**Hand-over note: countertop display case for small collections**

I visited a mail-order seller whose customers collect figures, models and small bottles. They want a clear-sided display case with stepped rows, which keeps off settling dust. It need not be airtight. Sales should run at about 2,000 a year. It is a middle-priced gift, so cost matters, but it must look like furniture.

**What it holds**
- Three rows, each with five pieces on bases up to 45 mm across and up to 0.8 kg in total.
- Each row at least 40 mm higher than the one in front. Pieces in the back row are up to 75 mm tall.
- Some owners will show one piece 200 mm tall instead of the rows.

**Where it stands**
- On a flat counter indoors, through dry heated winters and damp summers.
- No more than 350 mm wide, 280 mm deep and 300 mm high.
- Owners rearrange the collection with the case in place. There is often only 100 mm free above it and in front of it. The left end is usually clear for 350 mm.

**Handling**
- Opens with one finger, under 5 N.
- The front gets shoved shut: allow 150 N.
- People lean a hand on the top: allow 100 N, anywhere.
- With the case shut, no upright gap at a corner wider than 1.5 mm.

**Delivery**
- Empty, it weighs no more than 2 kg.
- It travels flat, with the contents stacked no higher than 60 mm.
- The owner puts it together by hand, without tools, screws or glue, and can take it apart again.

**Who makes it**
A small wood and plastics workshop. There is no money for moulds, and nobody to fit joints by hand: any piece from one batch must go with any piece from another.

**Design reasoning**

## What the brief fixes

Three things pull against each other: 2 kg, a hand on the top, and joints that hold without glue although wood moves and sheet varies in thickness.

The loads are 8 N of goods on a row, for which I take 10 N, 100 N on the top and 150 N on the shut door. For pressing the top home at its middle I take 150 N.

## Getting in with 100 mm to spare

The front slides out to the left, the one side that is clear. It runs in two facing grooves, in a base board and a top board. Three fixed clear walls hold the boards apart.

| Choice | Alternative | Why it loses |
|---|---|---|
| Front slides sideways | Side-hinged front | Sweeps about 295 mm forward; a split pair still needs about 147 mm |
| | Front lifts out upward | Needs about 245 mm above |
| Loose riser with shelves | Solid pine steps | 284 × 54 × (47 + 94 + 141) mm is 4.3 litres, 2.2 kg by itself |
| | Shelves fixed to the side walls | Loads thin walls and blocks the 200 mm piece |
| Pine boards | MDF | 2.08 litres at 0.75 kg/l, plus 0.88 kg of acrylic, is 2.4 kg |
| 3 mm walls, 2 mm door and supports | 2 mm throughout | A side wall buckles at 79 N, under a hand on the top |
| | 3 mm throughout | Adds half of the door's and supports' 0.25 kg: 2.04 kg |
| Tabs tight at their ends | Slots tight on the sheet's faces | Sheet varies by 0.1 mm either way, so a 3.0 mm slot is sometimes loose |

## Stacking up the rows

Shelves are 284 × 53 mm at a pitch of 54 mm. Five 45 mm bases take 225 mm, which leaves about 15 mm between neighbours for fingers. Each shelf stands 47 mm above the last.

The highest shelf's upper face is 3 × 47 + 3 + 11 = 155 mm above the base. A clear height of 238 mm leaves 83 mm over it. Two 11 mm boards bring the case to 260 mm.

In depth, the riser takes 162 mm. There is 42 mm of floor in front of it, enough for a fourth row of small pieces, and 19 mm behind. The boards are 300 × 240 mm.

The riser stands loose on two stepped acrylic supports. It is 284 mm wide and passes out between side walls 289 mm apart, which frees the full height for one tall piece.

A shelf spans 256 mm between supports. Under 10 N it sags 5FL³/(384EI) = 0.04 mm, with E = 9,000 MPa and I = 53 × 11³/12 mm⁴.

## Joints that grip without glue

Each fixed wall has three tabs below and three above, in blind mortises 5.5 mm deep. The mortises are 3.2 mm wide, and 2.2 mm in the shelves for the thinner supports, so the thickest sheet enters freely. The grip is on the tab's length, which the laser controls.

The back wall grips by its middle tabs, the side walls by their front ones. A tight tab is 21 mm long. Its mortise has round ends and is 20 mm long where the sheet's corners meet them, so the corners sink into the pine with 0.5 mm of interference at each end. I estimate a push of about 40 N per tab, to be tested. This tab is 5 mm high and tapered, the others 4 mm, so it enters first. The side walls' rear tabs are shaped like the front ones, so that these walls fit either way round. All are shorter than the mortise, so the wall's shoulders bear and set the height.

Pine moves about 1% across its grain in a year, and acrylic does not follow. The grain runs along the width, so the movement is along the side walls: 1.7 mm at their rear tabs, 170 mm from the front ones. Those tabs have 2.5 mm of room at each end.

## A door that runs on wood

The door stands on the lower groove's floor. It weighs 1.7 N, so at a friction coefficient of 0.4 it needs 0.7 N. The grooves are 2.6 mm wide and 4 mm deep. Above the door there is 1.2 mm of air, with 2.8 mm still engaged.

The left ends of the grooves are open and flared; the blind right ends stop the door. To cover the side walls it must be 295 mm wide, but a groove that long would leave only 2 mm of wood behind the stop. Steps in its corners shorten the running edges to 287 mm and leave 6 mm.

It passes 0.7 mm in front of the side walls. Groove play takes 0.3 mm of that and the season 0.15 mm (half of 1% of the 30 mm to their front tabs), so a gap below 0.45 mm could rub. With the grip at the walls' middle, the season would take 0.6 mm and the gap would have to be 1 mm.

## Cutting 2,000 kits without moulds

| Piece | Count | Material | Process | What it asks of the shape |
|---|---|---|---|---|
| Base, top | 1 each | Edge-glued pine, 11 mm | Router, one set-up | All cuts from one face; round groove ends; blind cuts no deeper than half the board |
| Shelf | 3 | Planed pine strip, 11 mm | Router, underside up | Blind mortises, so the upper face stays clean |
| Side wall, back wall | 2, 1 | Extruded acrylic, 3 mm | Laser | Through cuts only; fit on the tab's length |
| Door | 1 | Extruded acrylic, 2 mm | Laser | Finger slot cut through, 4 mm from the edge |
| Support | 2 | Same sheet | Laser | Rounded tab roots against cracks |

The top is the base mirrored. Walls and door are symmetrical in their joints, so they fit either way round. Nothing is bought except panel, strip and sheet.

## Putting it together on a table

1. Peel the film off the acrylic and lay the base down, grooves up.
2. Press in the back wall, holding it low down near its middle tab, then the side walls, holding each near its front tab.
3. Set the top on the longer tabs and press with flat hands on its middle, then above the side walls' front tabs and the back wall.
4. Press the shelves onto the two supports, lowest first, holding each support just under the tab.
5. Put the riser in through the front, tall end first.
6. Slide the door in from the left until it stops.

## Verdict on each target

- **Size:** met, 300 × 240 × 260 mm where 350 × 280 × 300 mm is allowed.
- **Mass:** met by calculation, 1.9 kg: 2.08 litres of pine at 0.5 kg/l and 0.88 kg of acrylic. Pine at 0.55 kg/l would make it 2.02 kg, so panel and strip are weighed on arrival and taken only up to 0.52 kg/l. That gives 1.96 kg and leaves 0.04 kg for thick sheet. The pins, and the feet and brace of the three stands, all described below, are not in this sum: what they add must be saved elsewhere. A finished case is still to be weighed.
- **Flat stack:** met. Three 11 mm layers, three 3 mm walls and three 2 mm sheets make 48 mm, of 60 mm allowed.
- **Rows:** met. Shelves are 53 mm deep for 45 mm bases, rise by 47 mm where 40 mm is asked, and leave 83 mm over the highest for pieces of 75 mm.
- **Row load:** met for sag, 0.04 mm at 10 N. Only the tight joints keep the supports from leaning, so the loaded riser is to be tested.
- **One tall piece:** met for height, 238 mm with the riser out, for a piece of 200 mm.
- **Access:** met for the door, which comes free after about 290 mm to the left, where 350 mm is usually clear. Reaching the back row with 100 mm free in front is to be tested. Missed for the riser: it is 162 mm deep and comes out forwards, so the case must first be moved to where there is room. The riser must become three stands, but a plain tall one, 54 mm deep, would tip too easily: with its row it weighs 9 N, and a push of 9 × 27/155 = 1.6 N at its shelf is enough. A deeper foot that still comes out within 100 mm, and a brace against leaning sideways, have to be worked out and tested.
- **Opening with one finger:** met by estimate over the first half of the travel, 0.7 N against 5 N. Missed beyond it: the door then tips, and the hand must carry it. A fixed rail would make the case too wide: will the buyer accept a whole hand here?
- **150 N on the shut door:** to be tested. The upper stop catches only about 1 mm of the door's end and may dent: half the push, 75 N, is 38 N/mm² even if spread over the full 1 × 2 mm, about what pine bears along its grain. The door's end must catch more there. The push also racks the case, which only the tight tabs hold square; that has to be worked out together with the pins.
- **100 N on the top:** met by calculation at the middle and right above a wall; front corners, the worst place, are to be tested, and so is the middle of the front edge, which has only the door 1.2 mm below it. In 2.9 mm sheet, the thinnest, one side wall buckles at about π²EI/L² = 241 N (E = 3,000 MPa, I = 227 × 2.9³/12 mm⁴, L = 238 mm) and the back wall, 288 mm wide, at 306 N. Pressing at the middle with 150 N puts up to 75 N on each side wall. Walls of 2 mm would miss: a side wall would buckle at 79 N, and a corner load falls almost wholly on one wall.
- **Corner gaps:** met. The rear gaps are 0.5 mm. The front ones are 0.7 mm, and with play, season and the thinnest door sheet 0.7 + 0.3 + 0.15 + 0.1 = 1.25 mm at most, against 1.5 mm. With the side walls gripped at their middle they would reach 2 mm. The rear corners are only butted and open a little under a hand.
- **Dry and damp seasons:** met at the side walls' rear tabs, 1.7 mm of movement against 2.5 mm of room. The shelves' 39 mm mortises run across the grain and change by 0.4 mm, so their grip over a year is to be tested. So is cupping of the base and top, which could pinch the door.
- **Assembly by hand, and apart again:** to be tested, with sheet from both ends of its tolerance.
- **Interchangeable pieces:** to be tested across batches.
- **Dust and looks:** to be judged on a first case.
- **Cost:** not costed; to be worked out before release, with pins and stands.

Three more points stay open. Only friction holds the top, and crushed pine relaxes, so the case must be carried by its base. A full case lifted by its top could drop, so removable pins through the tight tabs of all three walls must lock both boards on; their size is to be worked out, and their holes, bored from the boards' edges, take a second set-up. A hand on the middle of a side wall bows it, so the full case should also be slid by its base; whether a bowed wall reaches the shelves, 2.5 mm away, has to be worked out. The 5 × 12 mm finger slot lets in a little dust.

## Not yet safe to lean on or lift

The model that follows has neither the pins nor the three stands yet. Both hold up its release, and so do the door's end, the costing and the test of the front corners. The pins and that test come first, as they keep people from harm.

design.py (build123d, millimetres) builds the pieces and their assembly, and ends with product, the parts list, where each made piece names the folder of its shop programs. Its other words: bodies: what moves as one, the first standing still; joins: how the copies of a body hold; joints: a tree, each at 0 in the pose drawn; stops: copies that meet at the end of a range; order: each copy with the way it comes from, and how far; show: about six seconds of the product at work; comes_out: pulls right out; carries: the load of its use; yearly: how many are made in a year; spec: the ratings, loads, sizes and flows of such a product.

FILE: design.py
"""Flat-pack display case: pine base and top, three acrylic walls, a sliding door and a riser with three shelves."""
from math import sqrt

from build123d import *


WIDTH, DEPTH, HEIGHT = 300, 240, 260
WOOD = 11  # bare sanded pine, grain along the width; base and top are edge-glued strips, each drawn as one board
BOARD_R, SHELF_R = 5, 3  # corners
EDGE_R = 0.5  # the wood's edges are eased with sandpaper
SHEET = 2  # door and supports: extruded acrylic, stock thickness, within 0.1
WALL = 3  # fixed walls, likewise; 2 mm would buckle under a hand on the top
SHEET_R = 1  # corners of supports and pull slot
TAB_R = 0.5  # corners of walls and door
GAP = 0.5  # at the rear corners and under the door's steps
INSIDE_H = HEIGHT - 2 * WOOD

# Joints: no glue, so the case is carried by its base. A mortise leaves the sheet's faces free; a tight tab goes home with
# a push of about 40 N and holds by its four square corners, which sink into the pine at the mortise's round ends
WALL_MORTISE_W, SHELF_MORTISE_W = WALL + 0.2, SHEET + 0.2  # clear the thickest sheet
MORTISE_DEPTH = WOOD / 2
MOUTH = 0.4  # chamfer that leads the sheet into a mortise
BITE = 0.5  # interference at the corners, along a tight tab at each end
TAPER = 0.8, 2  # lead-in at the tip of a tight tab: along the edge, and high
# A tight tab is this much longer than its mortise between centres
WALL_TIGHT_BY = 2 * BITE + sqrt(WALL_MORTISE_W**2 - WALL**2)
SHELF_TIGHT_BY = 2 * BITE + sqrt(SHELF_MORTISE_W**2 - SHEET**2)

# Door: it stands in the lower track, either way round, and slides out to the left
DOOR_W = 295  # shut, it is flush with the outside of both side walls
DOOR_Y = -110.5
DOOR_PLAY = 1.2  # air above the door
DOOR_GAP = 0.7  # to the side walls, so that it passes them when the pine has shrunk
TRACK_W, TRACK_DEPTH = 2.6, 4
DOOR_H = INSIDE_H + 2 * TRACK_DEPTH - DOOR_PLAY
STOP_L, STOP_H = 4, TRACK_DEPTH + GAP  # steps in the door's corners leave more wood behind the stops
RUNNER_L = DOOR_W - 2 * STOP_L
RUNNER_RAMP = 4, 1.5  # lifts the door onto the track's floor: along the edge, and high
TRACK_END = (RUNNER_L - sqrt(TRACK_W**2 - SHEET**2)) / 2  # centre of the blind round end that stops the door
FLARE_W, FLARE_L = 6, 10  # the track opens in a V at the board's end
NOTCH_R, NOTCH_LIP_R = 3.5, 1  # notch at the track's mouth
PULL_W, PULL_H, PULL_X = 5, 12, 141  # fingernail slot

# Walls: the back stands between the sides. Each fits either way round, and has three tabs above and three below.
# The back grips by its middle tabs, the sides by their front ones, which keeps the gap to the door small;
# the sides' other tabs slide as the pine swells and shrinks
SIDE_D = 227
SIDE_X = (DOOR_W - WALL) / 2
SIDE_Y = DOOR_Y + SHEET / 2 + DOOR_GAP + SIDE_D / 2
SIDE_PITCH = 85
BACK_W = DOOR_W - 2 * (WALL + GAP)
BACK_Y = 115.5
BACK_PITCH = 115
TAB_L = 21
TIGHT_TAB_H, FREE_TAB_H = 5, 4  # short of the mortise's floor, so that the shoulders bear
TIGHT_L, FREE_L = TAB_L - WALL_TIGHT_BY, TAB_L + 4  # their mortises, between centres
BOARD_MORTISES = {  # middles, length between centres, angle
    "tight back mortise": ([(0, BACK_Y)], TIGHT_L, 0),
    "free back mortise": ([(x, BACK_Y) for x in (-BACK_PITCH, BACK_PITCH)], FREE_L, 0),
    "tight side mortise": ([(x, SIDE_Y - SIDE_PITCH) for x in (-SIDE_X, SIDE_X)], TIGHT_L, 90),
    "free side mortise": ([(x, SIDE_Y + y) for x in (-SIDE_X, SIDE_X) for y in (0, SIDE_PITCH)], FREE_L, 90),
}

# Riser: it stands loose on the base
STEPS, RUN, RISE = 3, 54, 47
TREADS = [((k + 0.5) * RUN, (k + 1) * RISE) for k in range(STEPS)]  # middle and height of each step
RISER_Y = -67  # its front edge
SUPPORT_X = 128
SHELF_L, SHELF_D = 284, 53  # the ends stay clear of the side walls, which give under a hand
TENON_L = 40
SHELF_MORTISES = {"tight mortise": ([(x, 0) for x in (-SUPPORT_X, SUPPORT_X)], TENON_L - SHELF_TIGHT_BY, 90)}
SHELF_LIFT = 3  # the tenons bottom in the shelves and hold them this far above the steps


def mortised_board(outline, mortises, mortise_w):
    """A pine board with eased edges, and blind mortises in its upper face."""
    with BuildPart() as board:
        extrude(outline, amount=WOOD)
        fillet(board.edges().filter_by(Plane.XY), EDGE_R)
        with BuildSketch(Plane.XY.offset(WOOD)):
            for middles, length, angle in mortises.values():
                with Locations(middles):
                    SlotCenterToCenter(length, mortise_w, rotation=angle)
        extrude(amount=-MORTISE_DEPTH, mode=Mode.SUBTRACT)
        chamfer(board.faces().sort_by(Axis.Z)[-1].inner_wires().edges(), MOUTH)
    return board.part


def tongue(length, height, lead_in):
    """A rectangle with its corners cut off as a lead-in."""
    x, y = length / 2, height / 2
    along, high = lead_in
    end = [(x - along, -y), (x, high - y), (x, y - high), (x - along, y)]
    with BuildSketch() as outline:
        Polygon(*end, *[(-u, -v) for u, v in end])
    return outline.sketch


def tabbed_wall(width, long_tabs, short_tabs):
    """A fixed wall with its six tabs; the long ones are tapered and enter first."""
    with BuildPart() as wall:
        with BuildSketch() as outline:
            Rectangle(width, INSIDE_H)
            for x in long_tabs:
                with Locations((x, 0)):
                    add(tongue(TAB_L, INSIDE_H + 2 * TIGHT_TAB_H, TAPER))
            for x in short_tabs:
                with Locations((x, 0)):
                    Rectangle(TAB_L, INSIDE_H + 2 * FREE_TAB_H)
            fillet(outline.vertices(), TAB_R)
        extrude(amount=WALL / 2, both=True)
    return wall.part


def make_base():
    with BuildSketch() as outline:
        RectangleRounded(WIDTH, DEPTH, BOARD_R)
        with Locations((-WIDTH / 2, DOOR_Y)):
            Circle(NOTCH_R, mode=Mode.SUBTRACT)
        notch_lips = outline.vertices().group_by(Axis.X)[0].sort_by(Axis.Y)[1:-1]
        fillet(notch_lips, NOTCH_LIP_R)
    with BuildPart() as base:
        add(mortised_board(outline.sketch, BOARD_MORTISES, WALL_MORTISE_W))
        with BuildSketch(Plane.XY.offset(WOOD)):  # door track, open to the left
            with Locations((TRACK_END - WIDTH / 2, DOOR_Y)):
                SlotCenterToCenter(WIDTH, TRACK_W)
            with Locations((-WIDTH / 2, DOOR_Y)):
                Polygon((0, FLARE_W / 2), (0, -FLARE_W / 2), (FLARE_L, -TRACK_W / 2), (FLARE_L, TRACK_W / 2), align=None)
        extrude(amount=-TRACK_DEPTH, mode=Mode.SUBTRACT)
    return base.part


def make_top():
    with BuildPart() as top:  # the base mirrored, grooves down
        add(make_base())
        mirror(about=Plane.XY, mode=Mode.REPLACE)
    return top.part


def make_shelf():
    with BuildSketch() as outline:
        RectangleRounded(SHELF_L, SHELF_D, SHELF_R)
    with BuildPart() as shelf:  # mortises down
        add(mortised_board(outline.sketch, SHELF_MORTISES, SHELF_MORTISE_W), rotation=(180, 0, 0))
    return shelf.part


def make_side_wall():
    return tabbed_wall(SIDE_D, (-SIDE_PITCH, SIDE_PITCH), (0,))


def make_back_wall():
    return tabbed_wall(BACK_W, (0,), (-BACK_PITCH, BACK_PITCH))


def make_door():
    with BuildPart() as door:
        with BuildSketch() as outline:
            Rectangle(DOOR_W, DOOR_H - 2 * STOP_H)
            add(tongue(RUNNER_L, DOOR_H, RUNNER_RAMP))
            fillet(outline.vertices(), TAB_R)
            with Locations((PULL_X, 0)):
                RectangleRounded(PULL_W, PULL_H, SHEET_R, mode=Mode.SUBTRACT)
        extrude(amount=SHEET / 2, both=True)
    return door.part


def make_support():
    with BuildPart() as support:
        with BuildSketch() as outline:
            for middle, height in TREADS:
                with Locations((middle, height)):
                    Rectangle(RUN, height, align=(Align.CENTER, Align.MAX))
                    add(tongue(TENON_L, 2 * (SHELF_LIFT + MORTISE_DEPTH), TAPER))
            fillet(outline.vertices(), SHEET_R)
        extrude(amount=SHEET / 2, both=True)
    return support.part


if __name__ == "__main__":
    side_wall, support, shelf = make_side_wall(), make_support(), make_shelf()
    facing, edge_on = (90, 0, 0), (90, 90, 0)
    assembly = Compound(children=[
        Location((0, 0, 0)) * make_base(),  # Base-1
        Location((0, 0, HEIGHT)) * make_top(),  # Top-1
        Location((0, BACK_Y, HEIGHT / 2), facing) * make_back_wall(),  # Back wall-1
        *[Location((x, SIDE_Y, HEIGHT / 2), edge_on) * side_wall for x in (-SIDE_X, SIDE_X)],  # Side wall
        Location((0, DOOR_Y, WOOD - TRACK_DEPTH + DOOR_H / 2), facing) * make_door(),  # Door-1
        *[Location((x, RISER_Y, WOOD), edge_on) * support for x in (-SUPPORT_X, SUPPORT_X)],  # Support
        *[Location((0, RISER_Y + y, 2 * WOOD + z + SHELF_LIFT)) * shelf for y, z in TREADS],  # Shelf
    ])

BOARDS = ["Base-1", "Top-1"]
SIDES = ["Side wall-1", "Side wall-2"]
SUPPORTS = ["Support-1", "Support-2"]
SHELVES = [f"Shelf-{k + 1}" for k in range(STEPS)]
PINE = {"material": "pine", "finish": "pine"}
ACRYLIC = {"material": "acrylic", "finish": "clear"}
ABOVE, FRONT, LEFT = [0, 0, 1], [0, -1, 0], [-1, 0, 0]
APPROACH = 60
DOOR_OPEN = 240  # past half travel the hand carries the door

product = {
    "name": "Display case with three steps",
    "yearly": 2000,
    "pieces": {
        "Base": {"folder": "base", **PINE},
        "Top": {"folder": "top", **PINE},
        "Shelf": {"folder": "shelf", **PINE},
        "Side wall": {"folder": "side_wall", **ACRYLIC},
        "Back wall": {"folder": "back_wall", **ACRYLIC},
        "Door": {"folder": "door", **ACRYLIC},
        "Support": {"folder": "support", **ACRYLIC},
    },
    "bodies": {"case": ["Base-1"], "door": ["Door-1"]},
    "joins": [
        *[[wall, board, "press"] for wall in ("Back wall-1", *SIDES) for board in BOARDS],  # by the tight tabs
        *[[support, shelf, "press"] for support in SUPPORTS for shelf in SHELVES],
        *[[support, "Base-1", "rests"] for support in SUPPORTS],
    ],
    "joints": [{"name": "door", "type": "slide", "on": "case", "moves": "door", "at": [0, DOOR_Y, WOOD - TRACK_DEPTH],
                "axis": LEFT, "range": [0, DOOR_W], "comes_out": True}],
    "stops": [{"joint": "door", "at": 0, "between": ["Door-1", board]} for board in BOARDS],
    "order": [
        {"put": ["Base-1"]},
        {"put": ["Back wall-1"], "from": ABOVE, "travel": APPROACH},
        {"put": SIDES, "from": ABOVE, "travel": APPROACH},
        {"put": ["Top-1"], "from": ABOVE, "travel": 2 * APPROACH},
        {"group": "riser", "steps": [
            {"put": SUPPORTS},
            {"put": SHELVES, "from": ABOVE, "travel": APPROACH},
        ]},
        {"put": ["@riser"], "from": FRONT, "travel": DEPTH},
        {"put": ["Door-1"], "from": LEFT, "travel": WIDTH},
    ],
    "show": [
        {"move": {"door": DOOR_OPEN}, "seconds": 2.5},
        {"move": {"door": DOOR_OPEN}, "seconds": 1},
        {"move": {"door": 0}, "seconds": 2.5},
    ],
    "carries": [{"on": [shelf], "newtons": 10} for shelf in SHELVES],
    "spec": {
        "size": [WIDTH, DEPTH, HEIGHT],
        "grams": 1900,
        "work": [{"drive": "door", "by": "finger", "out": "door", "travel": DOOR_W}],
        "loads": [
            {"joint": "door", "newtons": 150},  # a hand pushes the door against its stops
            {"on": "Top-1", "newtons": 150},  # flat hands on the middle of the top press it home
            {"on": "Side wall-2", "newtons": 20, "way": LEFT},  # a hand slides the full case along the counter
        ],
    },
}
